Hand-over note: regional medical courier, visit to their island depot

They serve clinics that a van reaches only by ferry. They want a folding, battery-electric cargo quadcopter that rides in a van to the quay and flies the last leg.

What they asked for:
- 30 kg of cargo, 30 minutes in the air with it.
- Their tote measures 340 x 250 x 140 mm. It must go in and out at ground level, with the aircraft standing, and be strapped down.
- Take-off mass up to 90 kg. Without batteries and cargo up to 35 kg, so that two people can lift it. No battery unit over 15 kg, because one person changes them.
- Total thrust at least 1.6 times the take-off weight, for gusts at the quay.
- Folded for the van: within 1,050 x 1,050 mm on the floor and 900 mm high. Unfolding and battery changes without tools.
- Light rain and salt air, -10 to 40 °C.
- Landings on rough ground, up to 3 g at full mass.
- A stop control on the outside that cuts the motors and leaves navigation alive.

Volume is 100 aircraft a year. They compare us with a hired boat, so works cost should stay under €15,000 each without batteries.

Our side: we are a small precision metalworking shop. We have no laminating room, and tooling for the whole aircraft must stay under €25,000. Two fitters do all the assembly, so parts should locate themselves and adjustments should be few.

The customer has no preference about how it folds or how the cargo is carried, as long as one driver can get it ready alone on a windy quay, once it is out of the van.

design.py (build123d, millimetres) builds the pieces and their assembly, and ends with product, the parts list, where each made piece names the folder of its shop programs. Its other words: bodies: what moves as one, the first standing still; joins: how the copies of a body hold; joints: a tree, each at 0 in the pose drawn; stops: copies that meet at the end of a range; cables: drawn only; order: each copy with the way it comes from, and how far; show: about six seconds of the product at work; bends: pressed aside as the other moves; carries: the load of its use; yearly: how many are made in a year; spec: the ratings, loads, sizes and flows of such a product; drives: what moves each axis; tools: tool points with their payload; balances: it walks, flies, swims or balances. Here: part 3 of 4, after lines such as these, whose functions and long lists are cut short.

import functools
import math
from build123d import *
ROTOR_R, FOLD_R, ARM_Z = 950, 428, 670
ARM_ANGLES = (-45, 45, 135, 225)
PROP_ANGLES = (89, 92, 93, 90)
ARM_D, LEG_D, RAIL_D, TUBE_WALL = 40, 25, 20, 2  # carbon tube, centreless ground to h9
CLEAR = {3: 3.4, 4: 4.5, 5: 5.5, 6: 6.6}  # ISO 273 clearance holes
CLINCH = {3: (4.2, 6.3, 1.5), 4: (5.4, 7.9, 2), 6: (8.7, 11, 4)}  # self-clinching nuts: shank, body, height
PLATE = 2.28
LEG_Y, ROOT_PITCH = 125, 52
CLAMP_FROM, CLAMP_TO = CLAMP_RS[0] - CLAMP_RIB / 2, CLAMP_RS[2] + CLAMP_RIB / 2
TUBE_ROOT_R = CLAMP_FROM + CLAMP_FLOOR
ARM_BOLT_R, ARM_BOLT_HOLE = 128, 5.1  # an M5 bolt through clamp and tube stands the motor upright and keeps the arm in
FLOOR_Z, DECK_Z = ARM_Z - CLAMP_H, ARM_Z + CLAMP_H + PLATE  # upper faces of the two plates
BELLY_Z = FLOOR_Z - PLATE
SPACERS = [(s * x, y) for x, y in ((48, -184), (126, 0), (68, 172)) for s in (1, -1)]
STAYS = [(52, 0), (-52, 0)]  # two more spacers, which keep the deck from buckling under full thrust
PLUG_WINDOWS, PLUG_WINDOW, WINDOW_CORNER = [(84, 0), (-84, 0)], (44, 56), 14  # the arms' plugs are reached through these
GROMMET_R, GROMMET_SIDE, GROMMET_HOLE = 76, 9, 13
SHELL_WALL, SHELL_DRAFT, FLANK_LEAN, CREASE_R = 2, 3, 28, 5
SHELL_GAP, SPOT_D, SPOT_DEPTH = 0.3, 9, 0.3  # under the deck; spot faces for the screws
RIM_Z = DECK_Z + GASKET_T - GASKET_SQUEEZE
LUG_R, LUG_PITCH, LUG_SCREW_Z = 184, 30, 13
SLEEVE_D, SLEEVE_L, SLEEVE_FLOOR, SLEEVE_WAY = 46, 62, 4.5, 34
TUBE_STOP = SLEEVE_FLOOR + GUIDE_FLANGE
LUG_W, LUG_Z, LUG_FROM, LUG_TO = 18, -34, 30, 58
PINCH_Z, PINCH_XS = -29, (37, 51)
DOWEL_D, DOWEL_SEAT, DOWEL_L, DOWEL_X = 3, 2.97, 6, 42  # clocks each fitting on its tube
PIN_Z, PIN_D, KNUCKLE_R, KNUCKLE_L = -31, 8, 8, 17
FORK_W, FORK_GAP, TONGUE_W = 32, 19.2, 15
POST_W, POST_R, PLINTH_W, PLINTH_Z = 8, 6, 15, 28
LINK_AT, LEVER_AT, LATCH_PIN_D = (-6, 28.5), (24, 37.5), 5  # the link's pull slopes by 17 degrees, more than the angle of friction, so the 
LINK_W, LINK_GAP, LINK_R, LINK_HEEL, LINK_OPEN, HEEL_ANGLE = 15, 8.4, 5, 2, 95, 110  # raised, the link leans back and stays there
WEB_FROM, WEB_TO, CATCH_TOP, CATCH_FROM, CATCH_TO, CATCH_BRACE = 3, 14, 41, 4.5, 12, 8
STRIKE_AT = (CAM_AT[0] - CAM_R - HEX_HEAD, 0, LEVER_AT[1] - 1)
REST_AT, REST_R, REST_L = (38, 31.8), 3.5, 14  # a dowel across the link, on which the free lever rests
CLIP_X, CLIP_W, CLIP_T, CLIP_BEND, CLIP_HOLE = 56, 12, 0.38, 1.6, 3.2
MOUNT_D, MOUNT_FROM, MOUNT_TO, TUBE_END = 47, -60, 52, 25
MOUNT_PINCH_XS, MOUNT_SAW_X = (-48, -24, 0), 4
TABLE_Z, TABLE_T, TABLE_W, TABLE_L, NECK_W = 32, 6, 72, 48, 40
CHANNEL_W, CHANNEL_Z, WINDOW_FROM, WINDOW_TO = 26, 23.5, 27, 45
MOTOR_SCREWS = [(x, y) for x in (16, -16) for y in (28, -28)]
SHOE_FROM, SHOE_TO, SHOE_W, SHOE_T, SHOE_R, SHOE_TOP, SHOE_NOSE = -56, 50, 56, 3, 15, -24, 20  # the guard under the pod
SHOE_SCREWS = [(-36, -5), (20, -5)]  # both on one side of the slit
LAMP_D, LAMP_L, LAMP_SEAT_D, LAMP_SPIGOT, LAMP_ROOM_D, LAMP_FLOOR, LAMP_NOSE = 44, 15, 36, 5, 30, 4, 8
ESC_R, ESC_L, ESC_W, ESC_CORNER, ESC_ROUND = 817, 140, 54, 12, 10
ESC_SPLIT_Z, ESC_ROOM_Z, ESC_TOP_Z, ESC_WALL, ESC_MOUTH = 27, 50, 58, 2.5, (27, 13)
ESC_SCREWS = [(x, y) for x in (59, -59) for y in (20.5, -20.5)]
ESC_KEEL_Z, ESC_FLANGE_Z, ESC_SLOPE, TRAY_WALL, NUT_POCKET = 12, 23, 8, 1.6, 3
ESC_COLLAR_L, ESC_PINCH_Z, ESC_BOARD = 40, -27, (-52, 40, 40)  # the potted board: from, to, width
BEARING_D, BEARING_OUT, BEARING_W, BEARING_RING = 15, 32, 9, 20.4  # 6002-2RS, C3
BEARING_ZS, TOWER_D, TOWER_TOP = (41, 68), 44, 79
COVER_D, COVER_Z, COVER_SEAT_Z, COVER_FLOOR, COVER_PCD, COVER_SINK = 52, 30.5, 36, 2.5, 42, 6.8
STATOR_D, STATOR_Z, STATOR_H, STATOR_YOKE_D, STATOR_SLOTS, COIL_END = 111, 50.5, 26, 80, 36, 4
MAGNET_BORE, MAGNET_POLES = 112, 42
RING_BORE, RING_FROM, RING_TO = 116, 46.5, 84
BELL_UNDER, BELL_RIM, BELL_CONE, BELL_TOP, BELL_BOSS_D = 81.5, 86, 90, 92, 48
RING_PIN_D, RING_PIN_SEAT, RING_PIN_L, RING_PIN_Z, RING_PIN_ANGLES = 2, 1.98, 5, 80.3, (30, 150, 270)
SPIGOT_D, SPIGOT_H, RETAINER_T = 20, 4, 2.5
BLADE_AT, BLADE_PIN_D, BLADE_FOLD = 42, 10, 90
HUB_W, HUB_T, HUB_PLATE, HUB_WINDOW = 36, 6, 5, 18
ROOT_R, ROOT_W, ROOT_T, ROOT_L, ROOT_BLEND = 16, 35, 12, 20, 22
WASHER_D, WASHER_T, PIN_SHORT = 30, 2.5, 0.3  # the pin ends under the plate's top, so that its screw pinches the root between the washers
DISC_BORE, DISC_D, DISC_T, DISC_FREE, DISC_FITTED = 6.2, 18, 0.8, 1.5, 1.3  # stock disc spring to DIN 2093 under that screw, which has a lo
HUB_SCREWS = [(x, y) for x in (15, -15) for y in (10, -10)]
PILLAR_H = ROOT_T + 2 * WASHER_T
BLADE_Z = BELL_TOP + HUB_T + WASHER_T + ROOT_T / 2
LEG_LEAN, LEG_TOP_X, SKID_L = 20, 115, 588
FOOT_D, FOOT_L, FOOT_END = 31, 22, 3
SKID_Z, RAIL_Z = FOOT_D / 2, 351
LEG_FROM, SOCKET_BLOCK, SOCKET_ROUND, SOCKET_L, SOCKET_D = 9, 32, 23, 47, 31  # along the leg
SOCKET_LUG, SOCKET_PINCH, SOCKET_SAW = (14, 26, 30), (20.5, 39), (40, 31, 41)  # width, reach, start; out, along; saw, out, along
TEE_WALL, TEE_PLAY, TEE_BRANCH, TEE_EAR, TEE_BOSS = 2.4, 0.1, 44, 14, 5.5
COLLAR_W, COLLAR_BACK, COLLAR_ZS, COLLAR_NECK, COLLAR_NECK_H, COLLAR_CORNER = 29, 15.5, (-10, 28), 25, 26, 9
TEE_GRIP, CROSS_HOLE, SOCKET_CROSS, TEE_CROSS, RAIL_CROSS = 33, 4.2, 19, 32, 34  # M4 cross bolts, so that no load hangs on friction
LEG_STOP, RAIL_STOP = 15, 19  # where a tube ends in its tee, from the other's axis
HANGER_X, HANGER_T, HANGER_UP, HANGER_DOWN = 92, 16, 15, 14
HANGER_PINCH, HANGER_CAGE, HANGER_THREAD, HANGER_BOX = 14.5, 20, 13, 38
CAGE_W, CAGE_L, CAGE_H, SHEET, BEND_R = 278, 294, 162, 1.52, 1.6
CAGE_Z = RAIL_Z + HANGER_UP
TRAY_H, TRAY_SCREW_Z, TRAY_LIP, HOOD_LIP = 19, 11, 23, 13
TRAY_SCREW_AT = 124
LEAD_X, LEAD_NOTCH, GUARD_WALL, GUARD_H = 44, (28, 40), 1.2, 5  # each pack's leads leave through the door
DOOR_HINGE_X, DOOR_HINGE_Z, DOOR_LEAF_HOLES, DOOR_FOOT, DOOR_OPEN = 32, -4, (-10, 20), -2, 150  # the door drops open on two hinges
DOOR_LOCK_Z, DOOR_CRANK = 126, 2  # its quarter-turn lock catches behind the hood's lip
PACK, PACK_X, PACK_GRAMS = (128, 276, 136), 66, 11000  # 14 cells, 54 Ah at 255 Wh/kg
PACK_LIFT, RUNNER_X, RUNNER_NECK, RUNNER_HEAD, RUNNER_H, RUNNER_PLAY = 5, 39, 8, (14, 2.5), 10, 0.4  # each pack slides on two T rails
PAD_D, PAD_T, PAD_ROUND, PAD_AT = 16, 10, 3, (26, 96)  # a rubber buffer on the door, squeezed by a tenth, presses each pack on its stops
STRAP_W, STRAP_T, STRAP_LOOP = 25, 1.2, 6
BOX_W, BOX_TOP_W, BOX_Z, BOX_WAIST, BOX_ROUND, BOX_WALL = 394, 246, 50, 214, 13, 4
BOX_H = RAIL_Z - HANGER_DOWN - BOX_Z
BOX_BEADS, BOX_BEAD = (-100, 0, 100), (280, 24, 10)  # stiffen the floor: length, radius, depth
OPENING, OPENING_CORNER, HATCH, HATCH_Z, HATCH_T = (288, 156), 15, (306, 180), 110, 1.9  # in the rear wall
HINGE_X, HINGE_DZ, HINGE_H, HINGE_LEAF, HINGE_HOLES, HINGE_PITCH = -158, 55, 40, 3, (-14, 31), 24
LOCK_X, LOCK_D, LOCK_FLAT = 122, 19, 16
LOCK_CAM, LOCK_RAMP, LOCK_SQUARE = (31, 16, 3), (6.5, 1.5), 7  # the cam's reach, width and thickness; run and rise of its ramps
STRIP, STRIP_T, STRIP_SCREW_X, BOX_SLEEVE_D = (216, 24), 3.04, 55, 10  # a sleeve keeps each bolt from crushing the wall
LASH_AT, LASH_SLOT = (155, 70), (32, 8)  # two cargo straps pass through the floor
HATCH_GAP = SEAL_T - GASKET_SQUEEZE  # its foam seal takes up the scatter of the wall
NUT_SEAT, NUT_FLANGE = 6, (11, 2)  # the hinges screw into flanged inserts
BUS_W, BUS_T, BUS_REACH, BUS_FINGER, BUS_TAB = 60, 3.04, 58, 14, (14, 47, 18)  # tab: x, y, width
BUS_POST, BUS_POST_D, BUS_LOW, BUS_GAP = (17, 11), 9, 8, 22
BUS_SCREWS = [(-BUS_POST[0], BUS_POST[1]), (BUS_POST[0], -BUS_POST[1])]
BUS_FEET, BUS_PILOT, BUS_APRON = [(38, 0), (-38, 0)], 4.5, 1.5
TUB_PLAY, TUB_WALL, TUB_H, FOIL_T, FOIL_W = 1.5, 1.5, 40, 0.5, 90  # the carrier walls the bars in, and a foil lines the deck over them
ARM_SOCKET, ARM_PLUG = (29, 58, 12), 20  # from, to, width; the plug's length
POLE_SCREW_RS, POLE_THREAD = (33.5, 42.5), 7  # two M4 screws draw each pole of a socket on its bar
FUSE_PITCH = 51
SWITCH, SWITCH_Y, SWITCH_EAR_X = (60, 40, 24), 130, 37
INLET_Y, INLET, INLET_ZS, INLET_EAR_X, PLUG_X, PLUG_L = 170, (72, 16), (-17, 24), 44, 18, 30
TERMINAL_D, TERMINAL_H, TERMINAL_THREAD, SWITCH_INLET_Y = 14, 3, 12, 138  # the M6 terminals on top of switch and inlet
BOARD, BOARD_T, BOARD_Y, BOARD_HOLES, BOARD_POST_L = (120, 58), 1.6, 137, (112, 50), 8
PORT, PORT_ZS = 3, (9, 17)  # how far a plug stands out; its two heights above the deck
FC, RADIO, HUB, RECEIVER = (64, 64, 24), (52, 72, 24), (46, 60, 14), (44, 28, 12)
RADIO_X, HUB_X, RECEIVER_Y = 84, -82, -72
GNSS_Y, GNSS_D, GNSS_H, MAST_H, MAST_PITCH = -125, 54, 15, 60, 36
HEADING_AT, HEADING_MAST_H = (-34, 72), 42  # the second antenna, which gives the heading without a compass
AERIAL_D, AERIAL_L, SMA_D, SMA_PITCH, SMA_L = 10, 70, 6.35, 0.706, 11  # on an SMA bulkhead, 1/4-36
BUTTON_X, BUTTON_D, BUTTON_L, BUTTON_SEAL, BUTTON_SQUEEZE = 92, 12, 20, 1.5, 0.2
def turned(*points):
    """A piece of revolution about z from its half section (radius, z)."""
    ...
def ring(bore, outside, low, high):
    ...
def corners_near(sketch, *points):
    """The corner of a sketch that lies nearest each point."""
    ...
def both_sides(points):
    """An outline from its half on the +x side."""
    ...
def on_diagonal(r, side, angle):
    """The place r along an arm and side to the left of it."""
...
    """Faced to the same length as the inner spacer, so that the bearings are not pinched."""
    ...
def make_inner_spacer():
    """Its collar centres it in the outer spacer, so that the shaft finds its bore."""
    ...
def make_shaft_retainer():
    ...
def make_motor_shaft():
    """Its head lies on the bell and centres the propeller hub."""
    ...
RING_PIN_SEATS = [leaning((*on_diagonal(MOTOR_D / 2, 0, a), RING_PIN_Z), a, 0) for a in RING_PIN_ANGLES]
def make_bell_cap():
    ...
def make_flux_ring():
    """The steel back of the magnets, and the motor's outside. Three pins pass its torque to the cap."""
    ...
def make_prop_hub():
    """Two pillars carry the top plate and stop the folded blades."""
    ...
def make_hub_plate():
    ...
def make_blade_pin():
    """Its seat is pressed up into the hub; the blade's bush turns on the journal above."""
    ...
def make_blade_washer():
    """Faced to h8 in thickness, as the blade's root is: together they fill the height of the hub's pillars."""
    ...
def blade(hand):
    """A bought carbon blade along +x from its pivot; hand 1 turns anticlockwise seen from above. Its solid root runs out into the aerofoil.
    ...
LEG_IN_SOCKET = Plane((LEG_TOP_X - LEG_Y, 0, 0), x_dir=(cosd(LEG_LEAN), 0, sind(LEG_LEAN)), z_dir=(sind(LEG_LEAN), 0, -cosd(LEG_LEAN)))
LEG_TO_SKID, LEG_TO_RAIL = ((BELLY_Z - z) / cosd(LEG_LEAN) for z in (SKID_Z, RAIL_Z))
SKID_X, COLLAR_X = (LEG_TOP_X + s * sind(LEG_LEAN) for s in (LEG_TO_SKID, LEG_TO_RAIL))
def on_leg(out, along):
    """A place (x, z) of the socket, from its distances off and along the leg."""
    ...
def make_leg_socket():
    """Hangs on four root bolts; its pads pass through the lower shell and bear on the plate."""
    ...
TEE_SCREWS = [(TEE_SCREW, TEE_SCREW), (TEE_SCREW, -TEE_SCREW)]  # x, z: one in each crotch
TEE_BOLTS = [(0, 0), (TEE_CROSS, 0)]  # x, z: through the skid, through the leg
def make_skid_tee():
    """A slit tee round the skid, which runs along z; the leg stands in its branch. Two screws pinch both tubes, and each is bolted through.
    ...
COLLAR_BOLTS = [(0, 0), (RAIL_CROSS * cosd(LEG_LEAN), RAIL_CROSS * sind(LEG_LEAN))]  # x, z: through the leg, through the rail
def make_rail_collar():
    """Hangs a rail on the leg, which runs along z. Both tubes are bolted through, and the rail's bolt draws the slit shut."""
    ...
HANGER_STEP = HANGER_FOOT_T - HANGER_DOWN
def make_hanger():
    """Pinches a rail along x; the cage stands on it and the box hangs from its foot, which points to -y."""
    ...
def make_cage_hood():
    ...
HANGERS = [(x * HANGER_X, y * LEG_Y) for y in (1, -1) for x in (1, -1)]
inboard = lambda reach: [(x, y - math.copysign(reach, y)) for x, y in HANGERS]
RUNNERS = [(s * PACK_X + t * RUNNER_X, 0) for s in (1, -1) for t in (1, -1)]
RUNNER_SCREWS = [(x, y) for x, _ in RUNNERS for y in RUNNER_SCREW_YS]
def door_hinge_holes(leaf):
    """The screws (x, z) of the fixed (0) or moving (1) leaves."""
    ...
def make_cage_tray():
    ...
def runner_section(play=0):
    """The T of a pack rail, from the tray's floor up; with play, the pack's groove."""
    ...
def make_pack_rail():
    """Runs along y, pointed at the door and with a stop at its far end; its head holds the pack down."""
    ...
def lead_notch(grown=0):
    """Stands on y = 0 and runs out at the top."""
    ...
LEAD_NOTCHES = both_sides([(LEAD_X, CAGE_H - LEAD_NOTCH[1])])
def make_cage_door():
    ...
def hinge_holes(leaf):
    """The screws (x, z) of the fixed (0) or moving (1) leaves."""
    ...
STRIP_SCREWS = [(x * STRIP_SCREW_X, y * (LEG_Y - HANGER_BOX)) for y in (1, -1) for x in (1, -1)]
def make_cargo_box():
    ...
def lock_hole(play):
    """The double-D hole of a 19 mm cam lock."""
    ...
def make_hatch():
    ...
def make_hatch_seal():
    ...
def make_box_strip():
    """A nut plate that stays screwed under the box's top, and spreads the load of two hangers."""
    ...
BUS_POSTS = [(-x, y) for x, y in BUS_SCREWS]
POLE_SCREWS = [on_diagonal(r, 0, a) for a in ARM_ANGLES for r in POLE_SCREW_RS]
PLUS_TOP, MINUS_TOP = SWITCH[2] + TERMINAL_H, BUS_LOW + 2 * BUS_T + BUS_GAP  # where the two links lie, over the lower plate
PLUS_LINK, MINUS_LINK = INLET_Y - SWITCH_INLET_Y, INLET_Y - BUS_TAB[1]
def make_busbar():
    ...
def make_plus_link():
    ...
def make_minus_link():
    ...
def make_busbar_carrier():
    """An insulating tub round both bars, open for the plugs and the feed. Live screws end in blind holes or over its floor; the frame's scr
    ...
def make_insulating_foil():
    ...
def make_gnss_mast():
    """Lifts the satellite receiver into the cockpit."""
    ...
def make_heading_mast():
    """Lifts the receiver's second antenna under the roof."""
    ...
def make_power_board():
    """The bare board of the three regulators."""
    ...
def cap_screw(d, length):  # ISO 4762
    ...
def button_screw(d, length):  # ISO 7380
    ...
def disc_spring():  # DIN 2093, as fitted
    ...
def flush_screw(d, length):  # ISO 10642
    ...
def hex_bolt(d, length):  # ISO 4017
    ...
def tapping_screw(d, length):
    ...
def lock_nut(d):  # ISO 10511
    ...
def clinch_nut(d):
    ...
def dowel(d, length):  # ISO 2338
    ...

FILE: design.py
def e_clip(groove, outside, thick):  # DIN 6799
    with BuildPart() as clip:
        with BuildSketch():
            Circle(outside / 2)
            Circle(groove / 2, mode=Mode.SUBTRACT)
            Rectangle(outside, 0.85 * groove, align=(Align.MIN, Align.CENTER), mode=Mode.SUBTRACT)
        extrude(amount=thick)
    return clip.part


def carbon_tube(d, length, *holes):
    """Along z. Each hole: its place along the tube, the heading of its mouth, its diameter, and through how many walls it goes."""
    with BuildPart() as piece:
        add(ring(d - 2 * TUBE_WALL, d, 0, length))
        for z, heading, hole, walls in holes:
            with Locations(leaning((*on_diagonal(d / 2, 0, heading), z), heading, 0)):
                Hole(hole / 2, walls * d / 2)
    return piece.part


def for_dowel(z):
    return z, 90, DOWEL_D + 0.1, 1


def for_bolt(z, heading=90, hole=CROSS_HOLE):
    return z, heading, hole, 2


INNER_TUBE_L = FOLD_R - TUBE_STOP - TUBE_ROOT_R
OUTER_TUBE_L = ROTOR_R + TUBE_END - FOLD_R - TUBE_STOP
LEG_L = LEG_TO_SKID - LEG_FROM - LEG_STOP
RAIL_L = 2 * (COLLAR_X - RAIL_STOP)


def skid_foot():
    grip = 0.97 * LEG_D / 2
    return turned((0, FOOT_END), (0, 0), (grip, 0), (grip, FOOT_END - FOOT_L), (FOOT_D / 2 - 1, FOOT_END - FOOT_L), (FOOT_D / 2, FOOT_END - FOOT_L + 3), (FOOT_D / 2, 0), (FOOT_D / 2 - 3, FOOT_END))


def grommet():
    r = GROMMET_HOLE / 2
    return turned((r - 2, -2), (r, -2), (r + 1.2, 0), (r, 0), (r, PLATE), (r + 2, PLATE), (r + 2, PLATE + 2), (r - 2, PLATE + 2))


TOOTH_W = 3.6


def stator_stack():
    """Laminations on a spoked carrier."""
    with BuildPart() as stack:
        with BuildSketch(Plane.XY.offset(STATOR_Z)):
            with PolarLocations(0, STATOR_SLOTS):
                Rectangle(STATOR_D / 2 - 1, TOOTH_W, align=(Align.MIN, Align.CENTER))
            with PolarLocations(STATOR_D / 2 - 0.85, STATOR_SLOTS):
                Rectangle(1.5, 7)
            Circle(STATOR_YOKE_D / 2)
            Circle(TOWER_D / 2, mode=Mode.SUBTRACT)
            with PolarLocations((TOWER_D + STATOR_YOKE_D) / 4, 10):
                Circle(5.5, mode=Mode.SUBTRACT)
        extrude(amount=STATOR_H)
    return stack.part


def stator_winding():
    """A coil on each tooth, linked under the stack."""
    inner, outer, low = STATOR_YOKE_D / 2 + 0.5, STATOR_D / 2 - 2, STATOR_Z - COIL_END
    with BuildPart() as coil:
        with BuildSketch(Plane.YZ.offset(inner)):
            with Locations((0, STATOR_Z + STATOR_H / 2)):
                Rectangle(6.6, STATOR_H + 2 * COIL_END)
                Rectangle(TOOTH_W, STATOR_H, mode=Mode.SUBTRACT)
        extrude(amount=outer - inner)
    with BuildPart() as winding:
        with PolarLocations(0, STATOR_SLOTS):
            add(coil.part)
        add(ring(2 * inner + 5, 2 * outer - 7, low - 0.5, low + 1))
    return winding.part


def magnet_ring():
    """Arc magnets, parted by the thin webs of their cage."""
    with BuildPart() as magnets:
        with BuildSketch(Plane.XY.offset(STATOR_Z)):
            Circle(RING_BORE / 2 - 0.03)
            Circle(MAGNET_BORE / 2, mode=Mode.SUBTRACT)
            with PolarLocations(MAGNET_BORE / 2, MAGNET_POLES):
                Rectangle(2.4, 1.2, mode=Mode.SUBTRACT)
        extrude(amount=STATOR_H)
    return magnets.part


def esc_board():
    start, end, width = ESC_BOARD
    return block((start, end), (-width / 2, width / 2), (CHANNEL_Z + 0.5, ESC_ROOM_Z))


def lamp_module():
    return turned((0, 0), (LAMP_ROOM_D / 2 - 0.05, 0), (LAMP_ROOM_D / 2 - 0.05, 3), (5, 3), (4, 6), (0, 6))


def module(size, *ports):
    """A cased unit on z = 0 with its plugs: each faces a heading, and has a place along that side and a height."""
    with BuildPart() as case:
        with BuildSketch():
            RectangleRounded(size[0], size[1], 4)
        extrude(amount=size[2])
        chamfer(case.edges().group_by(Axis.Z)[-1], 1.5)
        for heading, side, z in ports:
            with Locations(Pos(*on_diagonal(size[heading % 180 > 0] / 2, side, heading), z) * Rot(0, 0, heading)):
                Box(2 * PORT, 10, 6)
    return case.part


LOW, HIGH = PORT_ZS
FC_MOTOR_SIDE = -20
FC_PORTS = [*[(a + 45, FC_MOTOR_SIDE, HIGH) for a in ARM_ANGLES], (0, 0, LOW), (180, 0, LOW), (-90, 0, LOW), (90, 22, HIGH), (90, 9, HIGH), (90, -5, HIGH)]


def radio():
    """The video and telemetry link, with its fan and its upper aerial on top."""
    with BuildPart() as unit:
        add(module(RADIO, (180, 0, LOW), (90, 0, HIGH), (90, -16, HIGH)))
        with Locations((0, 0, RADIO[2])):
            Hole(19, 7)
            with PolarLocations(0, 7):
                Box(18.5, 1.2, 5, align=(Align.MIN, Align.CENTER, Align.MAX))
            Cylinder(7, 8, align=(Align.CENTER, Align.CENTER, Align.MAX))
            with Locations((-18, -28)):
                Cylinder(4, 42, align=(Align.CENTER, Align.CENTER, Align.MIN))
    return unit.part


def aerial():
    """A stub on an SMA bulkhead, whose shoulder lies on z = 0."""
    r = AERIAL_D / 2
    return turned((0, -SMA_L), (SMA_D / 2, -SMA_L), (SMA_D / 2, 0), (r, 0), (r, 16), (r - 1.5, AERIAL_L - 2), (r - 3, AERIAL_L), (0, AERIAL_L))


def gnss():
    return turned((0, 0), (GNSS_D / 2, 0), (GNSS_D / 2, GNSS_H - 4), (GNSS_D / 2 - 6, GNSS_H), (0, GNSS_H))


def eared(body, ear_x):
    """A unit with two screw ears on z = 0."""
    with BuildPart() as unit:
        add(body)
        with BuildSketch():
            SlotCenterToCenter(2 * ear_x, 12)
            with GridLocations(2 * ear_x, 0, 2, 1):
                Circle(CLEAR[4] / 2, mode=Mode.SUBTRACT)
        extrude(amount=3)
    return unit.part


SWITCH_POLE = (BUS_TAB[0], BUS_TAB[1] + FUSE_PITCH - SWITCH_Y, BUS_LOW + BUS_T)
SWITCH_TERMINAL = (BUS_TAB[0], SWITCH_INLET_Y - SWITCH_Y, PLUS_TOP)
INLET_TERMINALS = [(BUS_TAB[0], 0, PLUS_TOP), (-BUS_TAB[0], 0, MINUS_TOP)]


def with_terminals(body, *terminals):
    """A unit with a tapped M6 post under each place."""
    with BuildPart() as unit:
        add(body)
        for x, y, z in terminals:
            with Locations((x, y, z)):
                Cylinder(TERMINAL_D / 2, z - SWITCH[2], align=(Align.CENTER, Align.CENTER, Align.MAX))
                Hole(6 / 2, TERMINAL_THREAD)
    return unit.part


def power_switch():
    x, y, z = SWITCH_POLE
    with BuildPart() as unit:
        add(eared(with_terminals(module(SWITCH), SWITCH_TERMINAL), SWITCH_EAR_X))
        add(block((x - 9, x + 9), (y - 9, 0), (0, z)))
        with Locations(SWITCH_POLE):
            Hole(6 / 2, 10)
    return unit.part


FUSE_T = 1.5


def fuse():
    with BuildPart() as link:
        with BuildSketch():
            SlotCenterToCenter(FUSE_PITCH, 16, rotation=90)
            with GridLocations(0, FUSE_PITCH, 1, 2):
                Circle(CLEAR[6] / 2, mode=Mode.SUBTRACT)
        extrude(amount=FUSE_T)
        Box(19, 28, 10)
    return link.part


PLUG_NOSE, PLUG_GRIP = (22, 10, 14), 0.04


def battery_inlet():
    with BuildPart() as inlet:
        case = block((2 - INLET[0] / 2, INLET[0] / 2 - 2), (0.5 - INLET[1] / 2, INLET[1] / 2 - 0.5), INLET_ZS)
        add(eared(with_terminals(case, *INLET_TERMINALS), INLET_EAR_X))
        with Locations((PLUG_X, 0, INLET_ZS[0]), (-PLUG_X, 0, INLET_ZS[0])):
            add(plug_nose(), mode=Mode.SUBTRACT)
    return inlet.part


def plug_nose(size=PLUG_NOSE):
    """Keyed by one cut corner."""
    with BuildPart() as nose:
        with BuildSketch() as face:
            Rectangle(*size[:2])
            chamfer(corners_near(face, size[:2]), 3)
        extrude(amount=size[2])
    return nose.part


def plug(nose, grip):
    with BuildPart() as piece:
        add(plug_nose((nose[0] + PLUG_GRIP, nose[1] + PLUG_GRIP, nose[2])))
        Box(*grip, align=(Align.CENTER, Align.CENTER, Align.MAX))
    return piece.part


ARM_PLUG_NOSE = (17, 8, 11)
POLE_SEATS = [Plane((s * BUS_GAP / 2, 0, ARM_SOCKET[1] - r), z_dir=(s, 0, 0)) for s in (1, -1) for r in POLE_SCREW_RS]


def arm_socket():
    """Bolted between the two busbars by its tapped poles; its mouth is at z = 0."""
    with BuildPart() as socket:
        Box(BUS_GAP, ARM_SOCKET[2], ARM_SOCKET[1] - ARM_SOCKET[0], align=(Align.CENTER, Align.CENTER, Align.MIN))
        add(plug_nose(ARM_PLUG_NOSE), mode=Mode.SUBTRACT)
        with Locations(*POLE_SEATS):
            Hole(4 / 2, POLE_THREAD)
    return socket.part


def push_button():
    return turned((0, -BUTTON_L), (5, -BUTTON_L), (5, -10), (BUTTON_D / 2, -10), (BUTTON_D / 2, 0), (8, 0), (7, 2), (4.5, 2), (4.5, 4), (0, 4))


def hex_nut(d, flats, high=3):
    with BuildPart() as nut:
        with BuildSketch():
            RegularPolygon(flats / 2, 6, major_radius=False)
            Circle(d / 2, mode=Mode.SUBTRACT)
        extrude(amount=high)
    return nut.part


def battery_pack():
    with BuildPart() as pack:
        Box(*PACK, align=(Align.CENTER, Align.CENTER, Align.MIN))
        chamfer(pack.edges(), 3)
        for s in (1, -1):
            extrude(Plane.XZ * Pos(s * RUNNER_X, -PACK_LIFT) * runner_section(RUNNER_PLAY), PACK[1], both=True, mode=Mode.SUBTRACT)
    return pack.part


def pack_pad():
    with BuildPart() as pad:
        Cylinder(PAD_D / 2, PAD_T, align=(Align.CENTER, Align.CENTER, Align.MIN))
        fillet(pad.edges().sort_by(Axis.Z)[-1], PAD_ROUND)
    return pad.part


def edge_guard():
    """A rubber channel that lines a lead notch up to the hood's lip."""
    with BuildPart() as guard:
        extrude(Plane.XY.offset(-GUARD_WALL) * lead_notch(GUARD_H), SHEET + 2 * GUARD_WALL, dir=(0, 0, 1))
        extrude(lead_notch(GUARD_H) - lead_notch(), SHEET, dir=(0, 0, 1), mode=Mode.SUBTRACT)
        extrude(lead_notch(-GUARD_WALL), GUARD_H, both=True, mode=Mode.SUBTRACT)
        split(bisect_by=Plane.XZ.offset(HOOD_LIP + 2 - LEAD_NOTCH[1]), keep=Keep.TOP)
    return guard.part


def webbing(plane, *inside):
    """A closed strap round an outline."""
    with BuildPart() as strap:
        with BuildSketch(plane):
            line = Polygon(*inside, align=None)
            offset(amount=STRAP_T, kind=Kind.INTERSECTION)
            add(line, mode=Mode.SUBTRACT)
        extrude(amount=STRAP_W / 2, both=True)
    return strap.part


def pack_strap():
    """Stays round the pack; by its loop at the door the pack is drawn out and carried."""
    half, high = PACK[1] / 2, PACK[2]
    return webbing(Plane.YZ, (-half, 0), (half, 0), (half + STRAP_LOOP, high / 4), (half + STRAP_LOOP, 3 * high / 4), (half, high), (-half, high))


def cargo_strap():
    """Under the floor, up through two slots, and over the beads while the box is empty."""
    slot, top = LASH_AT[0] - LASH_SLOT[1] / 2, BOX_BEAD[2] + BOX_WALL
    with BuildPart() as strap:
        add(webbing(Plane.XZ, *both_sides([(slot, 0), (slot, BOX_WALL), (BOX_BEADS[-1] + BOX_BEAD[1], top)])))
        add(block((30, 70), (-STRAP_W / 2 - 3, STRAP_W / 2 + 3), (top, top + 10)))
    return strap.part


def flanged_insert():
    """Its flange lies on z = 0, inside the box."""
    return turned((2, -BOX_WALL), (NUT_SEAT / 2 - 0.2, -BOX_WALL), (NUT_SEAT / 2 + 0.02, 1 - BOX_WALL), (NUT_SEAT / 2 + 0.02, 0), (NUT_FLANGE[0] / 2, 0), (NUT_FLANGE[0] / 2, NUT_FLANGE[1]), (2, NUT_FLANGE[1]))


def hinge_leaf(moving, crank, holes):
    """A leaf of a cranked hinge; the pin stands on the z axis, level with the leaves' outer faces."""
    way, thick, r = (1, HINGE_LEAF, 3) if moving else (-1, HINGE_LEAF + crank, 3)
    spans = [(-6.4, 6.4)] if moving else [(6.6, HINGE_H / 2), (-HINGE_H / 2, -6.6)]
    with BuildPart() as leaf:
        add(block(sorted((way * (r + 0.3), holes[moving] + way * 7)), (-thick, 0), (-HINGE_H / 2, HINGE_H / 2)))
        for span in spans:
            add(block(sorted((0, way * (r + 1))), (-r, 0), span))
            with Locations((0, 0, sum(span) / 2)):
                Cylinder(r, span[1] - span[0])
        Cylinder(1.53 if moving else 1.5, HINGE_H - 1, mode=Mode.SUBTRACT if moving else Mode.ADD)
        with Locations(*[Plane((holes[moving], 0, s * HINGE_PITCH / 2), z_dir=(0, 1, 0)) for s in (1, -1)]):
            CounterSinkHole(CLEAR[4] / 2, 9 / 2, thick, 90)
    return leaf.part


LOCK_IN, DOOR_LOCK_IN, LOCK_CAM_T = HATCH_T + HATCH_GAP + BOX_WALL, 2 * SHEET + DOOR_CRANK, LOCK_CAM[2]  # from the outside to the cam

def lock_body(reach):
    with BuildPart() as body:
        extrude(lock_hole(0), reach - 0.2, dir=(0, 0, -1))
        add(turned((0, 0), (12, 0), (10.5, 3), (0, 3)))
        Hole(12.1 / 2)
    return body.part


def lock_plug(reach):
    with BuildPart() as knob:
        add(turned((0, -reach), (6, -reach), (6, 3.1), (8, 3.1), (8, 6), (0, 6)))
        add(block((-14, 14), (-2.5, 2.5), (5, 18)))
        add(block((-LOCK_SQUARE / 2, LOCK_SQUARE / 2), (-LOCK_SQUARE / 2, LOCK_SQUARE / 2), (0.1 - reach - LOCK_CAM_T, -reach)))
        with Locations(Plane((0, 0, -reach - LOCK_CAM_T), z_dir=(0, 0, -1))):
            Hole(4 / 2, 10)
    return knob.part


def lock_cam(crank):
    """Its tongue is cranked toward the door and ramped along both edges, so that it draws the door shut."""
    (reach, width, thick), (run, rise), step = LOCK_CAM, LOCK_RAMP, 15
    with BuildPart() as cam:
        Cylinder(width / 2, thick, align=(Align.CENTER, Align.CENTER, Align.MIN))
        add(block((0, step + thick), (-width / 2, width / 2), (0, thick)))
        with BuildSketch(Plane.YZ.offset(step)):
            Polygon(*both_sides([(width / 2 - run, -crank), (width / 2, rise - crank), (width / 2, thick - crank)]), align=None)
        extrude(amount=reach - step)
        Box(LOCK_SQUARE + 0.1, LOCK_SQUARE + 0.1, 2 * thick, mode=Mode.SUBTRACT)
    return cam.part


# ================================================================ where the pieces stand
UP, DOWN, OUT, IN, LEFT, RIGHT = (0, 0, 1), (0, 0, -1), (1, 0, 0), (-1, 0, 0), (0, 1, 0), (0, -1, 0)


def seat(point, facing=UP):
    """A place whose z points the way that a screw's head faces."""
    return Location(Plane(point, x_dir=LEFT if abs(facing[0]) > 0.99 else OUT, z_dir=facing))


def seats(points, z, facing=UP):
    return [seat((x, y, z), facing) for x, y in points]


def each(frames, *places):
    return [frame * place for frame in frames for place in places]


ARMS = [Pos(0, 0, ARM_Z) * Rot(0, 0, a) for a in ARM_ANGLES]
FOLDS, ESCS, PODS = (each(ARMS, Pos(r, 0, 0)) for r in (FOLD_R, ESC_R, ROTOR_R))
ROTORS = [pod * Rot(0, 0, a) for pod, a in zip(PODS, PROP_ANGLES)]
ROOTS = each(ROTORS, Pos(BLADE_AT, 0, BLADE_Z), Rot(0, 0, 180) * Pos(BLADE_AT, 0, BLADE_Z))
SIDES = [Pos(), Rot(0, 0, 180)]
SOCKETS = each(SIDES, Pos(LEG_Y, LEG_Y, BELLY_Z), Pos(LEG_Y, -LEG_Y, BELLY_Z))
LEGS = each(SOCKETS, Location(LEG_IN_SOCKET))
COLLARS = each(LEGS, Pos(0, 0, LEG_TO_RAIL) * Rot(0, 180, 0))
TEES = each(LEGS, Pos(0, 0, LEG_TO_SKID) * Location(Plane((0, 0, 0), x_dir=DOWN, z_dir=LEFT)))
HANGER_PLACES = [Pos(x, y, RAIL_Z) * Rot(0, 0, 180 * (y < 0)) for x, y in HANGERS]
LUGS = [Rot(0, 0, a) * Pos(LUG_R, 0, DECK_Z) for a in ARM_ANGLES]
CANOPY_SEATS = [Pos(0, 0, RIM_Z) * Location(p) for p in canopy_screw_seats()]
RIM_SEATS = [Rot(0, 0, a) * seat((reach / 2, s * TRAY_SCREW_AT, CAGE_Z + TRAY_SCREW_Z), OUT) for a, reach in ((0, CAGE_W), (180, CAGE_W), (-90, CAGE_L)) for s in (1, -1)]
DOOR_Y = CAGE_L / 2 + SHEET
DOOR = Pos(0, DOOR_Y, CAGE_Z) * Location(Plane.XZ)
DOOR_HINGES = [Location(Plane((s * DOOR_HINGE_X, DOOR_Y + HINGE_LEAF, CAGE_Z + DOOR_HINGE_Z), x_dir=UP, z_dir=IN)) for s in (1, -1)]
DOOR_SEATS = [[seat((x, DOOR_Y + HINGE_LEAF, CAGE_Z + z), LEFT) for x, z in door_hinge_holes(leaf)] for leaf in (0, 1)]
DOOR_LOCK = Location(Plane((0, DOOR_Y, CAGE_Z + DOOR_LOCK_Z), x_dir=UP, z_dir=LEFT))
PACKS = [Pos(s * PACK_X, 0, CAGE_Z + SHEET + PACK_LIFT) for s in (1, -1)]
HATCH_Y = BOX_W / 2 + HATCH_GAP + HATCH_T
HINGES = [Pos(HINGE_X, HATCH_Y + HINGE_LEAF, BOX_Z + HATCH_Z + h * HINGE_DZ) for h in (1, -1)]
LEAF_SEATS = [[seat((x, HATCH_Y + HINGE_LEAF, BOX_Z + z), LEFT) for x, z in hinge_holes(leaf)] for leaf in (0, 1)]
LOCK = seat((LOCK_X, HATCH_Y, BOX_Z + HATCH_Z), LEFT)
SHELL = Pos(0, 0, DECK_Z - PLATE - SHELL_GAP)
SKIN_Z = BELLY_Z - SHELL_WALL
BUTTON = SHELL * Location(BUTTON_SEAT) * Pos(0, 0, BUTTON_SEAL - BUTTON_SQUEEZE)
PLUS_Z = FLOOR_Z + BUS_LOW
MINUS_Z = PLUS_Z + BUS_T + BUS_GAP
POLE_Z = PLUS_Z + BUS_T + BUS_GAP / 2 - ARM_Z
ARM_MOUTHS = each(ARMS, Location(Plane((ARM_SOCKET[1], 0, POLE_Z), x_dir=UP, z_dir=IN)))
BOARD_Z = DECK_Z - PLATE + BOARD_POST_L
STRIP_Z = BOX_Z + BOX_H - BOX_WALL - STRIP_T


def behind(places, depth):
    """The far side of what a screw goes through."""
    return each(places, Pos(0, 0, -depth) * Rot(180, 0, 0))


def pin_seat(at, width):
    return seat((at[0], width / 2, at[1]), LEFT)


TEE_SEATS = each(TEES, *[pin_seat(p, TEE_EAR) for p in TEE_SCREWS])
SOCKET_CROSSES = each(SOCKETS, pin_seat(on_leg(0, SOCKET_CROSS), SOCKET_BLOCK))
TEE_CROSSES = each(TEES, *[pin_seat(p, TEE_GRIP) for p in TEE_BOLTS])
COLLAR_CROSSES = each(COLLARS, *[pin_seat(p, COLLAR_W) for p in COLLAR_BOLTS])
LINKS = [Pos(x, INLET_Y, FLOOR_Z + z) for x, _, z in INLET_TERMINALS]
FOLD_PINS = each(FOLDS, pin_seat((0, PIN_Z), FORK_W))
LATCH_PINS = each(FOLDS, pin_seat(LINK_AT, LINK_W), pin_seat(LEVER_AT, LINK_W))
ESC_PINCHES = each(ESCS, pin_seat((0, ESC_PINCH_Z), TEE_EAR))
BEARINGS = each(PODS, *[Pos(0, 0, z) for z in BEARING_ZS])

PLACES = {
    "Lower plate": [Pos(0, 0, BELLY_Z)],
    "Deck": [Pos(0, 0, DECK_Z - PLATE)],
    "Root clamp": ARMS,
    "Root bolt": seats(ROOT_HOLES, DECK_Z),
    "Arm bolt": seats(ARM_BOLTS, DECK_Z),
    "Root nut": seats(ROOT_NUTS + ARM_BOLTS, BELLY_Z, DOWN),
    "Plate spacer": seats(SPACERS + STAYS, ARM_Z),
    "Spacer screw": [*seats(SPACERS + STAYS, DECK_Z), *seats(SPACERS, SKIN_Z + SPOT_DEPTH, DOWN), *seats(STAYS, BELLY_Z, DOWN)],
    "Lower shell": [SHELL],
    "Belly cover": seats(PLUG_WINDOWS, SKIN_Z, DOWN),
    "Belly screw": seats(LID_SCREWS, SKIN_Z - SHEET, DOWN),
    "Belly nut": seats(LID_SCREWS, FLOOR_Z),
    "Insulating foil": [Pos(0, 0, DECK_Z - PLATE - FOIL_T)],
    "Canopy": [Pos(0, 0, RIM_Z)],
    "Front panel": [Pos(0, 0, RIM_Z) * Location(SCREEN)],
    "Gasket": [Pos(0, 0, DECK_Z)],
    "Canopy lug": LUGS,
    "Lug insert": each(CANOPY_SEATS, Pos(0, 0, -SHELL_WALL)),
    "Canopy screw": CANOPY_SEATS,
    "Deck screw": seats(LUG_HOLES + MAST_HOLES, DECK_Z - PLATE, DOWN),
    "Grommet": seats(GROMMETS, DECK_Z - PLATE),
    "Root fairing": each(ARMS, Pos(CLAMP_TO, 0, 0)),
    "Inner arm tube": each(ARMS, seat((TUBE_ROOT_R, 0, 0), OUT)),
    "Inner sleeve": FOLDS,
    "Inner lead guide": each(FOLDS, seat((0, 0, 0), IN)),
    "Inner pinch screw": each(FOLDS, *[pin_seat((-x, PINCH_Z), LUG_W) for x in PINCH_XS]),
    "Inner dowel": each(FOLDS, Pos(-DOWEL_X, 0, SLEEVE_D / 2 - DOWEL_L)),
    "Fold pin": FOLD_PINS,
    "Fold pin clip": behind(FOLD_PINS, FOLD_PIN[1] + 0.02),
    "Latch link": FOLDS,
    "Lever rest": each(FOLDS, pin_seat(REST_AT, -REST_L)),
    "Latch pin": LATCH_PINS,
    "Latch pin clip": behind(LATCH_PINS, LATCH_PIN[1] + 0.02),
    "Latch lever": FOLDS,
    "Outer sleeve": FOLDS,
    "Outer lead guide": each(FOLDS, seat((0, 0, 0), OUT)),
    "Fold bush": each(FOLDS, seat((0, TONGUE_W / 2, PIN_Z), LEFT), seat((0, -TONGUE_W / 2, PIN_Z), RIGHT)),
    "Outer pinch screw": each(FOLDS, *[pin_seat((x, PINCH_Z), LUG_W) for x in PINCH_XS]),
    "Strike screw": each(FOLDS, seat(STRIKE_AT, OUT)),
    "Strike nut": each(FOLDS, seat((CATCH_FROM, 0, STRIKE_AT[2]), IN)),
    "Lever clip": each(FOLDS, Pos(CLIP_X, 0, PLINTH_Z)),
    "Clip screw": each(FOLDS, Pos(CLIP_X, 0, PLINTH_Z + CLIP_T)),
    "Outer arm tube": each(FOLDS, seat((TUBE_STOP, 0, 0), OUT)),
    "Outer dowel": each(ARMS, *[Pos(r, 0, SLEEVE_D / 2 - DOWEL_L) for r in (FOLD_R + DOWEL_X, ROTOR_R - DOWEL_X)]),
    "Controller case": ESCS,
    "Speed controller": ESCS,
    "Controller tray": ESCS,
    "Controller screw": each(ESCS, *seats(ESC_SCREWS, ESC_FLANGE_Z, DOWN)),
    "Collar screw": ESC_PINCHES,
    "Collar nut": behind(ESC_PINCHES, TEE_EAR - NUT_POCKET),
    "Motor mount": PODS,
    "Mount pinch screw": each(PODS, *[pin_seat((x, PINCH_Z), LUG_W) for x in MOUNT_PINCH_XS]),
    "Pod guard": PODS,
    "Guard screw": each(PODS, *seats(SHOE_SCREWS, LUG_Z - SHOE_T + 0.04, DOWN)),
    "Lamp cap": each(PODS, seat((MOUNT_TO, 0, 0), OUT)),
    "Navigation lamp": each(PODS, seat((MOUNT_TO + 3, 0, 0), OUT)),
    "Motor base": PODS,
    "Motor screw": each(PODS, *seats(MOTOR_SCREWS, TABLE_Z - TABLE_T, DOWN)),
    "Stator": PODS,
    "Stator winding": PODS,
    "Bearing outer ring": BEARINGS,
    "Outer spacer": PODS,
    "Bearing cover": PODS,
    "Cover screw": each(PODS, *seats(COVER_SCREWS, COVER_Z + 0.04, DOWN)),
    "Bearing inner ring": BEARINGS,
    "Inner spacer": ROTORS,
    "Motor shaft": ROTORS,
    "Shaft retainer": ROTORS,
    "Shaft screw": each(ROTORS, seat((0, 0, BEARING_ZS[0] - RETAINER_T), DOWN)),
    "Bell cap": ROTORS,
    "Flux ring": ROTORS,
    "Ring pin": each(ROTORS, *[Location(p.offset(-RING_PIN_L)) for p in RING_PIN_SEATS]),
    "Magnet ring": ROTORS,
    "Prop hub": each(ROTORS, Pos(0, 0, BELL_TOP)),
    "Hub plate": each(ROTORS, Pos(0, 0, BELL_TOP + HUB_T + PILLAR_H)),
    "Hub screw": each(ROTORS, *seats(HUB_SCREWS, BELL_TOP + HUB_T + PILLAR_H + HUB_PLATE)),
    "Blade pin": each(ROOTS, Pos(0, 0, BELL_TOP - BLADE_Z)),
    "Lower blade washer": each(ROOTS, Pos(0, 0, -ROOT_T / 2 - WASHER_T)),
    "Upper blade washer": each(ROOTS, Pos(0, 0, ROOT_T / 2)),
    "Pin washer": each(ROOTS, Pos(0, 0, ROOT_T / 2 + WASHER_T + HUB_PLATE)),
    "Pin screw": each(ROOTS, Pos(0, 0, ROOT_T / 2 + WASHER_T + HUB_PLATE + DISC_FITTED)),
    "Blade CW": ROOTS[0:2] + ROOTS[4:6],
    "Blade CCW": ROOTS[2:4] + ROOTS[6:8],  # this diagonal pair turns against the other, or the aircraft would spin
    "Leg socket": SOCKETS,
    "Socket screw": each(SOCKETS, pin_seat(on_leg(-SOCKET_PINCH[0], SOCKET_PINCH[1]), SOCKET_LUG[0])),
    "Leg tube": each(LEGS, Pos(0, 0, LEG_FROM)),
    "Rail collar": COLLARS,
    "Rail tube": [seat((-RAIL_L / 2, s * LEG_Y, RAIL_Z), OUT) * Rot(0, 0, 90) for s in (1, -1)],
    "Skid tee": TEES,
    "Tee screw": TEE_SEATS,
    "Tee nut": behind(TEE_SEATS, TEE_EAR),
    "Cross bolt": SOCKET_CROSSES + TEE_CROSSES,
    "Rail bolt": COLLAR_CROSSES,
    "Cross nut": behind(SOCKET_CROSSES, SOCKET_BLOCK) + behind(TEE_CROSSES, TEE_GRIP) + behind(COLLAR_CROSSES, COLLAR_W),
    "Skid tube": each(TEES[::2], Pos(0, 0, LEG_Y - SKID_L / 2)),
    "Skid foot": each(SIDES, seat((SKID_X, SKID_L / 2, SKID_Z), LEFT), seat((SKID_X, -SKID_L / 2, SKID_Z), RIGHT)),
    "Hanger": HANGER_PLACES,
    "Hanger pinch screw": each(HANGER_PLACES, seat((0, HANGER_PINCH, -HANGER_DOWN), DOWN)),
    "Cage tray": [Pos(0, 0, CAGE_Z)],
    "Tray screw": seats(inboard(HANGER_CAGE), CAGE_Z + SHEET),
    "Cage hood": [Pos(0, 0, CAGE_Z + CAGE_H - SHEET)],
    "Cage door": [DOOR],
    "Edge guard": each([DOOR], *[Pos(*p) for p in LEAD_NOTCHES]),
    "Cage screw": RIM_SEATS,
    "Cage nut": behind(RIM_SEATS, 2 * SHEET) + behind(DOOR_SEATS[0], HINGE_LEAF + 2 * SHEET),
    "Fixed door leaf": DOOR_HINGES,
    "Moving door leaf": DOOR_HINGES,
    "Lip hinge screw": DOOR_SEATS[0],
    "Door hinge screw": DOOR_SEATS[1],
    "Door hinge nut": behind(DOOR_SEATS[1], HINGE_LEAF + SHEET),
    "Door lock body": [DOOR_LOCK],
    "Door lock nut": behind([DOOR_LOCK], SHEET),
    "Door knob": [DOOR_LOCK],
    "Door cam": behind([DOOR_LOCK], DOOR_LOCK_IN),
    "Door cam screw": behind([DOOR_LOCK], DOOR_LOCK_IN + LOCK_CAM_T),
    "Pack rail": seats(RUNNERS, CAGE_Z + SHEET),
    "Pack rail screw": seats(RUNNER_SCREWS, CAGE_Z, DOWN),
    "Pack pad": each([DOOR], *[Pos(*p, SHEET) for p in both_sides([PAD_AT])]),
    "Battery pack": PACKS,
    "Pack strap": PACKS,
    "Cargo box": [Pos(0, 0, BOX_Z)],
    "Box strip": [Pos(0, s * (LEG_Y - HANGER_BOX), STRIP_Z) for s in (1, -1)],
    "Box sleeve": seats(inboard(HANGER_BOX), STRIP_Z + STRIP_T),
    "Strip nut": seats(STRIP_SCREWS, STRIP_Z, DOWN),
    "Strip screw": seats(STRIP_SCREWS, BOX_Z + BOX_H),
    "Box nut": seats(inboard(HANGER_BOX), STRIP_Z, DOWN),
    "Box screw": seats(inboard(HANGER_BOX), RAIL_Z + HANGER_STEP),
    "Cargo strap": [Pos(0, s * LASH_AT[1], BOX_Z) for s in (1, -1)],
    "Hatch": [Pos(0, HATCH_Y, BOX_Z) * Location(Plane.XZ)],
    "Hatch seal": [Pos(0, HATCH_Y - HATCH_T, BOX_Z + HATCH_Z) * Location(Plane.XZ)],
    "Fixed hinge leaf": HINGES,
    "Moving hinge leaf": HINGES,
    "Wall hinge screw": LEAF_SEATS[0],
    "Hinge insert": behind(LEAF_SEATS[0], HINGE_LEAF + HATCH_T + HATCH_GAP + BOX_WALL),
    "Hatch hinge screw": LEAF_SEATS[1],
    "Hatch hinge nut": behind(LEAF_SEATS[1], HINGE_LEAF + HATCH_T),
    "Lock body": [LOCK],
    "Lock nut": behind([LOCK], HATCH_T),
    "Lock knob": [LOCK],
    "Lock cam": behind([LOCK], LOCK_IN),
    "Lock screw": behind([LOCK], LOCK_IN + LOCK_CAM_T),
    "Busbar carrier": [Pos(0, 0, FLOOR_Z)],
    "Carrier screw": seats(BUS_FEET, BELLY_Z, DOWN),
    "Busbar": [Pos(0, 0, PLUS_Z), Pos(0, 0, MINUS_Z + BUS_T) * Rot(0, 180, 0)],
    "Busbar screw": [*seats(BUS_SCREWS, PLUS_Z + BUS_T), *seats(BUS_POSTS, MINUS_Z + BUS_T)],
    "Busbar nut": [seat((*BUS_TAB[:2], PLUS_Z), DOWN), seat((-BUS_TAB[0], BUS_TAB[1], MINUS_Z), DOWN)],
    "Arm socket": ARM_MOUTHS,
    "Pole screw": seats(POLE_SCREWS, PLUS_Z, DOWN) + seats(POLE_SCREWS, MINUS_Z + BUS_T),
    "Arm plug": ARM_MOUTHS,
    "Main fuse": [Pos(BUS_TAB[0], BUS_TAB[1] + FUSE_PITCH / 2, PLUS_Z + BUS_T)],
    "Plus link": LINKS[:1],
    "Minus link": LINKS[1:],
    "Link screw": [link * Pos(0, y, BUS_T) for link, pitch in zip(LINKS, (PLUS_LINK, MINUS_LINK)) for y in (0, -pitch)],
    "Terminal screw": [Pos(BUS_TAB[0], BUS_TAB[1] + y, PLUS_Z + BUS_T + FUSE_T) for y in (0, FUSE_PITCH)],
    "Power switch": [Pos(0, SWITCH_Y, FLOOR_Z)],
    "Battery inlet": [Pos(0, INLET_Y, FLOOR_Z)],
    "Unit screw": seats(UNIT_HOLES, FLOOR_Z + 3),
    "Unit nut": seats(UNIT_HOLES, BELLY_Z, DOWN),
    "Battery plug": [Pos(s * PLUG_X, INLET_Y, FLOOR_Z + INLET_ZS[0]) for s in (1, -1)],
    "Stop button": [BUTTON],
    "Button seal": [BUTTON * Pos(0, 0, -BUTTON_SEAL)],
    "Button nut": behind([BUTTON], BUTTON_SEAL - BUTTON_SQUEEZE + SHELL_WALL),
    "Board post": seats(BOARD_POSTS, DECK_Z - PLATE),
    "Power board": [Pos(0, BOARD_Y, BOARD_Z)],
    "Board screw": seats(BOARD_POSTS, BOARD_Z + BOARD_T),
    "Flight controller": [Pos(0, 0, DECK_Z)],
    "Radio": [Pos(RADIO_X, 0, DECK_Z)],
    "CAN hub": [Pos(HUB_X, 0, DECK_Z)],
    "Receiver": [Pos(0, RECEIVER_Y, DECK_Z)],
    "GNSS mast": [Pos(0, GNSS_Y, DECK_Z)],
    "GNSS receiver": [Pos(0, GNSS_Y, DECK_Z + MAST_H)],
    "Heading mast": [Pos(*HEADING_AT, DECK_Z) * Rot(0, 0, 90)],
    "Heading antenna": [Pos(*HEADING_AT, DECK_Z + HEADING_MAST_H)],
    "Aerial": seats(AERIALS, SKIN_Z, DOWN),
    "Aerial nut": seats(AERIALS, FLOOR_Z),
}


def placed(name, piece):
    return [place * piece for place in PLACES[name]]


if __name__ == "__main__":
    assembly = Compound(children=[
        *placed("Lower plate", make_lower_plate()),  # Lower plate
        *placed("Deck", make_deck()),  # Deck
        *placed("Root clamp", make_root_clamp()),  # Root clamp
        *placed("Root bolt", cap_screw(5, 60)),  # Root bolt
        *placed("Arm bolt", cap_screw(5, 60)),  # Arm bolt
        *placed("Root nut", lock_nut(5)),  # Root nut
        *placed("Plate spacer", make_plate_spacer()),  # Plate spacer
        *placed("Spacer screw", button_screw(4, 12)),  # Spacer screw
        *placed("Lower shell", make_lower_shell()),  # Lower shell
        *placed("Belly cover", make_belly_cover()),  # Belly cover
        *placed("Belly screw", button_screw(4, 10)),  # Belly screw
        *placed("Belly nut", clinch_nut(4)),  # Belly nut
        *placed("Insulating foil", make_insulating_foil()),  # Insulating foil
        *placed("Canopy", make_canopy()),  # Canopy
        *placed("Front panel", make_front_panel()),  # Front panel
        *placed("Gasket", make_gasket()),  # Gasket
        *placed("Canopy lug", make_canopy_lug()),  # Canopy lug
        *placed("Lug insert", ring(4, 5, -6, 0)),  # Lug insert
        *placed("Canopy screw", button_screw(4, 8)),  # Canopy screw
        *placed("Deck screw", tapping_screw(3.5, 13)),  # Deck screw
        *placed("Grommet", grommet()),  # Grommet
        *placed("Root fairing", make_root_fairing()),  # Root fairing
        *placed("Inner arm tube", carbon_tube(ARM_D, INNER_TUBE_L, for_bolt(ARM_BOLT_R - TUBE_ROOT_R, hole=ARM_BOLT_HOLE), for_dowel(FOLD_R - DOWEL_X - TUBE_ROOT_R))),  # Inner arm tube
        *placed("Inner sleeve", make_inner_sleeve()),  # Inner sleeve
        *placed("Inner lead guide", make_lead_guide()),  # Inner lead guide
        *placed("Inner pinch screw", cap_screw(4, 16)),  # Inner pinch screw
        *placed("Inner dowel", dowel(DOWEL_D, DOWEL_L)),  # Inner dowel
        *placed("Fold pin", make_fold_pin()),  # Fold pin
        *placed("Fold pin clip", e_clip(6, 12, 0.7)),  # Fold pin clip
        *placed("Latch link", make_latch_link()),  # Latch link
        *placed("Lever rest", dowel(DOWEL_D, REST_L)),  # Lever rest
        *placed("Latch pin", make_latch_pin()),  # Latch pin
        *placed("Latch pin clip", e_clip(3.2, 7, 0.6)),  # Latch pin clip
        *placed("Latch lever", make_latch_lever()),  # Latch lever
        *placed("Outer sleeve", make_outer_sleeve()),  # Outer sleeve
        *placed("Outer lead guide", make_lead_guide()),  # Outer lead guide
        *placed("Fold bush", make_fold_bush()),  # Fold bush
        *placed("Outer pinch screw", cap_screw(4, 16)),  # Outer pinch screw
        *placed("Strike screw", hex_bolt(4, 12)),  # Strike screw
        *placed("Strike nut", hex_nut(4, 7, 3.2)),  # Strike nut
        *placed("Lever clip", make_lever_clip()),  # Lever clip
        *placed("Clip screw", button_screw(3, 6)),  # Clip screw
        *placed("Outer arm tube", carbon_tube(ARM_D, OUTER_TUBE_L, for_dowel(DOWEL_X - TUBE_STOP), for_dowel(OUTER_TUBE_L - TUBE_END - DOWEL_X))),  # Outer arm tube
        *placed("Outer dowel", dowel(DOWEL_D, DOWEL_L)),  # Outer dowel
        *placed("Controller case", make_esc_case()),  # Controller case
        *placed("Speed controller", esc_board()),  # Speed controller
        *placed("Controller tray", make_esc_tray()),  # Controller tray
        *placed("Controller screw", cap_screw(3, 10)),  # Controller screw
        *placed("Collar screw", cap_screw(4, 18)),  # Collar screw
        *placed("Collar nut", lock_nut(4)),  # Collar nut
        *placed("Motor mount", make_motor_mount()),  # Motor mount
        *placed("Mount pinch screw", cap_screw(4, 16)),  # Mount pinch screw
        *placed("Pod guard", make_pod_guard()),  # Pod guard
        *placed("Guard screw", flush_screw(3, 10)),  # Guard screw
        *placed("Lamp cap", make_lamp_cap()),  # Lamp cap
        *placed("Navigation lamp", lamp_module()),  # Navigation lamp
        *placed("Motor base", make_motor_base()),  # Motor base
        *placed("Motor screw", cap_screw(4, 16)),  # Motor screw
        *placed("Stator", stator_stack()),  # Stator
        *placed("Stator winding", stator_winding()),  # Stator winding
        *placed("Bearing outer ring", ring(BEARING_RING + 0.2, BEARING_OUT, 0, BEARING_W)),  # Bearing outer ring
        *placed("Outer spacer", make_outer_spacer()),  # Outer spacer
        *placed("Bearing cover", make_bearing_cover()),  # Bearing cover
        *placed("Cover screw", flush_screw(3, 12)),  # Cover screw
        *placed("Bearing inner ring", ring(BEARING_D, BEARING_RING, 0, BEARING_W)),  # Bearing inner ring
        *placed("Inner spacer", make_inner_spacer()),  # Inner spacer
        *placed("Motor shaft", make_motor_shaft()),  # Motor shaft
        *placed("Shaft retainer", make_shaft_retainer()),  # Shaft retainer
        *placed("Shaft screw", button_screw(6, 12)),  # Shaft screw
        *placed("Bell cap", make_bell_cap()),  # Bell cap
        *placed("Flux ring", make_flux_ring()),  # Flux ring
        *placed("Ring pin", dowel(RING_PIN_D, RING_PIN_L)),  # Ring pin
        *placed("Magnet ring", magnet_ring()),  # Magnet ring
        *placed("Prop hub", make_prop_hub()),  # Prop hub
        *placed("Hub plate", make_hub_plate()),  # Hub plate
        *placed("Hub screw", cap_screw(4, 35)),  # Hub screw
        *placed("Blade pin", make_blade_pin()),  # Blade pin
        *placed("Lower blade washer", make_blade_washer()),  # Lower blade washer
        *placed("Upper blade washer", make_blade_washer()),  # Upper blade washer
        *placed("Pin washer", disc_spring()),  # Pin washer
        *placed("Pin screw", button_screw(6, 10)),  # Pin screw
        *placed("Blade CW", blade(-1)),  # Blade CW
        *placed("Blade CCW", blade(1)),  # Blade CCW
        *placed("Leg socket", make_leg_socket()),  # Leg socket
        *placed("Socket screw", cap_screw(4, 14)),  # Socket screw
        *placed("Leg tube", carbon_tube(LEG_D, LEG_L, for_bolt(SOCKET_CROSS - LEG_FROM), for_bolt(LEG_TO_RAIL - LEG_FROM), for_bolt(LEG_TO_SKID - TEE_CROSS - LEG_FROM, heading=0))),  # Leg tube
        *placed("Rail collar", make_rail_collar()),  # Rail collar
        *placed("Rail tube", carbon_tube(RAIL_D, RAIL_L, for_bolt(RAIL_CROSS - RAIL_STOP), for_bolt(RAIL_L + RAIL_STOP - RAIL_CROSS))),  # Rail tube
        *placed("Skid tee", make_skid_tee()),  # Skid tee
        *placed("Tee screw", cap_screw(4, 20)),  # Tee screw
        *placed("Tee nut", lock_nut(4)),  # Tee nut
        *placed("Cross bolt", button_screw(4, 40)),  # Cross bolt
        *placed("Rail bolt", button_screw(4, 35)),  # Rail bolt
        *placed("Cross nut", lock_nut(4)),  # Cross nut
        *placed("Skid tube", carbon_tube(LEG_D, SKID_L, for_bolt(SKID_L / 2 - LEG_Y), for_bolt(SKID_L / 2 + LEG_Y))),  # Skid tube
        *placed("Skid foot", skid_foot()),  # Skid foot
        *placed("Hanger", make_hanger()),  # Hanger
        *placed("Hanger pinch screw", cap_screw(4, 25)),  # Hanger pinch screw
        *placed("Cage tray", make_cage_tray()),  # Cage tray
        *placed("Tray screw", button_screw(6, 12)),  # Tray screw
        *placed("Cage hood", make_cage_hood()),  # Cage hood
        *placed("Cage door", make_cage_door()),  # Cage door
        *placed("Edge guard", edge_guard()),  # Edge guard
        *placed("Cage screw", button_screw(4, 6)),  # Cage screw

        *placed("Cage nut", clinch_nut(4)),  # Cage nut
        *placed("Fixed door leaf", hinge_leaf(0, SHEET, DOOR_LEAF_HOLES)),  # Fixed door leaf
        *placed("Moving door leaf", hinge_leaf(1, SHEET, DOOR_LEAF_HOLES)),  # Moving door leaf
        *placed("Lip hinge screw", flush_screw(4, 10)),  # Lip hinge screw
        *placed("Door hinge screw", flush_screw(4, 8)),  # Door hinge screw
        *placed("Door hinge nut", clinch_nut(4)),  # Door hinge nut
        *placed("Door lock body", lock_body(DOOR_LOCK_IN)),  # Door lock body
        *placed("Door lock nut", hex_nut(LOCK_D, 22)),  # Door lock nut
        *placed("Door knob", lock_plug(DOOR_LOCK_IN)),  # Door knob
        *placed("Door cam", lock_cam(DOOR_CRANK)),  # Door cam
        *placed("Door cam screw", button_screw(4, 8)),  # Door cam screw
        *placed("Pack rail", make_pack_rail()),  # Pack rail
        *placed("Pack rail screw", tapping_screw(3.5, 9.5)),  # Pack rail screw
        *placed("Pack pad", pack_pad()),  # Pack pad
        *placed("Battery pack", battery_pack()),  # Battery pack
        *placed("Pack strap", pack_strap()),  # Pack strap
        *placed("Cargo box", make_cargo_box()),  # Cargo box
        *placed("Box strip", make_box_strip()),  # Box strip
        *placed("Box sleeve", ring(6.4, BOX_SLEEVE_D, 0, BOX_WALL)),  # Box sleeve
        *placed("Strip nut", clinch_nut(4)),  # Strip nut
        *placed("Strip screw", button_screw(4, 10)),  # Strip screw
        *placed("Box nut", clinch_nut(6)),  # Box nut
        *placed("Box screw", hex_bolt(6, 20)),  # Box screw
        *placed("Cargo strap", cargo_strap()),  # Cargo strap
        *placed("Hatch", make_hatch()),  # Hatch
        *placed("Hatch seal", make_hatch_seal()),  # Hatch seal
        *placed("Fixed hinge leaf", hinge_leaf(0, HATCH_T + HATCH_GAP, HINGE_HOLES)),  # Fixed hinge leaf
        *placed("Moving hinge leaf", hinge_leaf(1, HATCH_T + HATCH_GAP, HINGE_HOLES)),  # Moving hinge leaf
        *placed("Wall hinge screw", flush_screw(4, 16)),  # Wall hinge screw
        *placed("Hinge insert", flanged_insert()),  # Hinge insert
        *placed("Hatch hinge screw", flush_screw(4, 12)),  # Hatch hinge screw
        *placed("Hatch hinge nut", lock_nut(4)),  # Hatch hinge nut
        *placed("Lock body", lock_body(LOCK_IN)),  # Lock body
        *placed("Lock nut", hex_nut(LOCK_D, 22)),  # Lock nut
        *placed("Lock knob", lock_plug(LOCK_IN)),  # Lock knob
        *placed("Lock cam", lock_cam(0)),  # Lock cam
        *placed("Lock screw", button_screw(4, 8)),  # Lock screw
        *placed("Busbar carrier", make_busbar_carrier()),  # Busbar carrier
        *placed("Carrier screw", tapping_screw(3.5, 9.5)),  # Carrier screw
        *placed("Busbar", make_busbar()),  # Busbar
        *placed("Busbar screw", tapping_screw(3.5, 13)),  # Busbar screw
        *placed("Busbar nut", clinch_nut(6)),  # Busbar nut
        *placed("Arm socket", arm_socket()),  # Arm socket
        *placed("Pole screw", button_screw(4, 8)),  # Pole screw
        *placed("Arm plug", plug(ARM_PLUG_NOSE, (BUS_GAP - 2, ARM_SOCKET[2], ARM_PLUG))),  # Arm plug
        *placed("Main fuse", fuse()),  # Main fuse
        *placed("Plus link", make_plus_link()),  # Plus link
        *placed("Minus link", make_minus_link()),  # Minus link
        *placed("Link screw", button_screw(6, 12)),  # Link screw
        *placed("Terminal screw", button_screw(6, 10)),  # Terminal screw
        *placed("Power switch", power_switch()),  # Power switch
        *placed("Battery inlet", battery_inlet()),  # Battery inlet
        *placed("Unit screw", cap_screw(4, 8)),  # Unit screw
        *placed("Unit nut", clinch_nut(4)),  # Unit nut
        *placed("Battery plug", plug(PLUG_NOSE, (28, 14, PLUG_L))),  # Battery plug
        *placed("Stop button", push_button()),  # Stop button
        *placed("Button seal", ring(BUTTON_D, 16, 0, BUTTON_SEAL)),  # Button seal
        *placed("Button nut", hex_nut(BUTTON_D, 14)),  # Button nut
        *placed("Board post", ring(3, CLINCH[3][0], 0, BOARD_POST_L)),  # Board post
        *placed("Power board", make_power_board()),  # Power board
        *placed("Board screw", button_screw(3, 6)),  # Board screw
        *placed("Flight controller", module(FC, *FC_PORTS)),  # Flight controller
        *placed("Radio", radio()),  # Radio
        *placed("CAN hub", module(HUB, (0, 0, LOW), (-90, 0, LOW))),  # CAN hub
        *placed("Receiver", module(RECEIVER, (90, 0, LOW), (180, 0, LOW))),  # Receiver
        *placed("GNSS mast", make_gnss_mast()),  # GNSS mast
        *placed("GNSS receiver", gnss()),  # GNSS receiver
        *placed("Heading mast", make_heading_mast()),  # Heading mast
        *placed("Heading antenna", gnss()),  # Heading antenna
        *placed("Aerial", aerial()),  # Aerial
        *placed("Aerial nut", hex_nut(SMA_D, 8, 2.4)),  # Aerial nut
    ])


# ================================================================ the product
ALLOY, STRONG, SHEET_ALLOY = "aluminium 6061-T6", "aluminium 7075-T6", "aluminium 5052-H32"
BLACK, GLOSS, MATT, RUBBER, STEEL_BLACK = "#1c1d21 anodised aluminium", "#26282e plastic", "#1c1d21 plastic", "black rubber", "blackened steel"
BLADE, CAGE, CASE, AMBER = "#45474d plastic", "#6d727c anodised aluminium", "#24262b plastic", "#e0a020 plastic"
STATOR = f"wound motor stator {STATOR_D} x {STATOR_H}, {STATOR_SLOTS} slots, 75 rpm/V, 52 V 3200 W"
CAM_LOCK = "quarter-turn cam lock 19 mm with wing knob and detent"
DOOR_CAM_LOCK = "short quarter-turn cam lock 19 mm with wing knob and detent"
HATCH_HINGE, DOOR_HINGE = "butt hinge 40 mm, cranked 5 mm", "butt hinge 40 mm, cranked 1.5 mm"
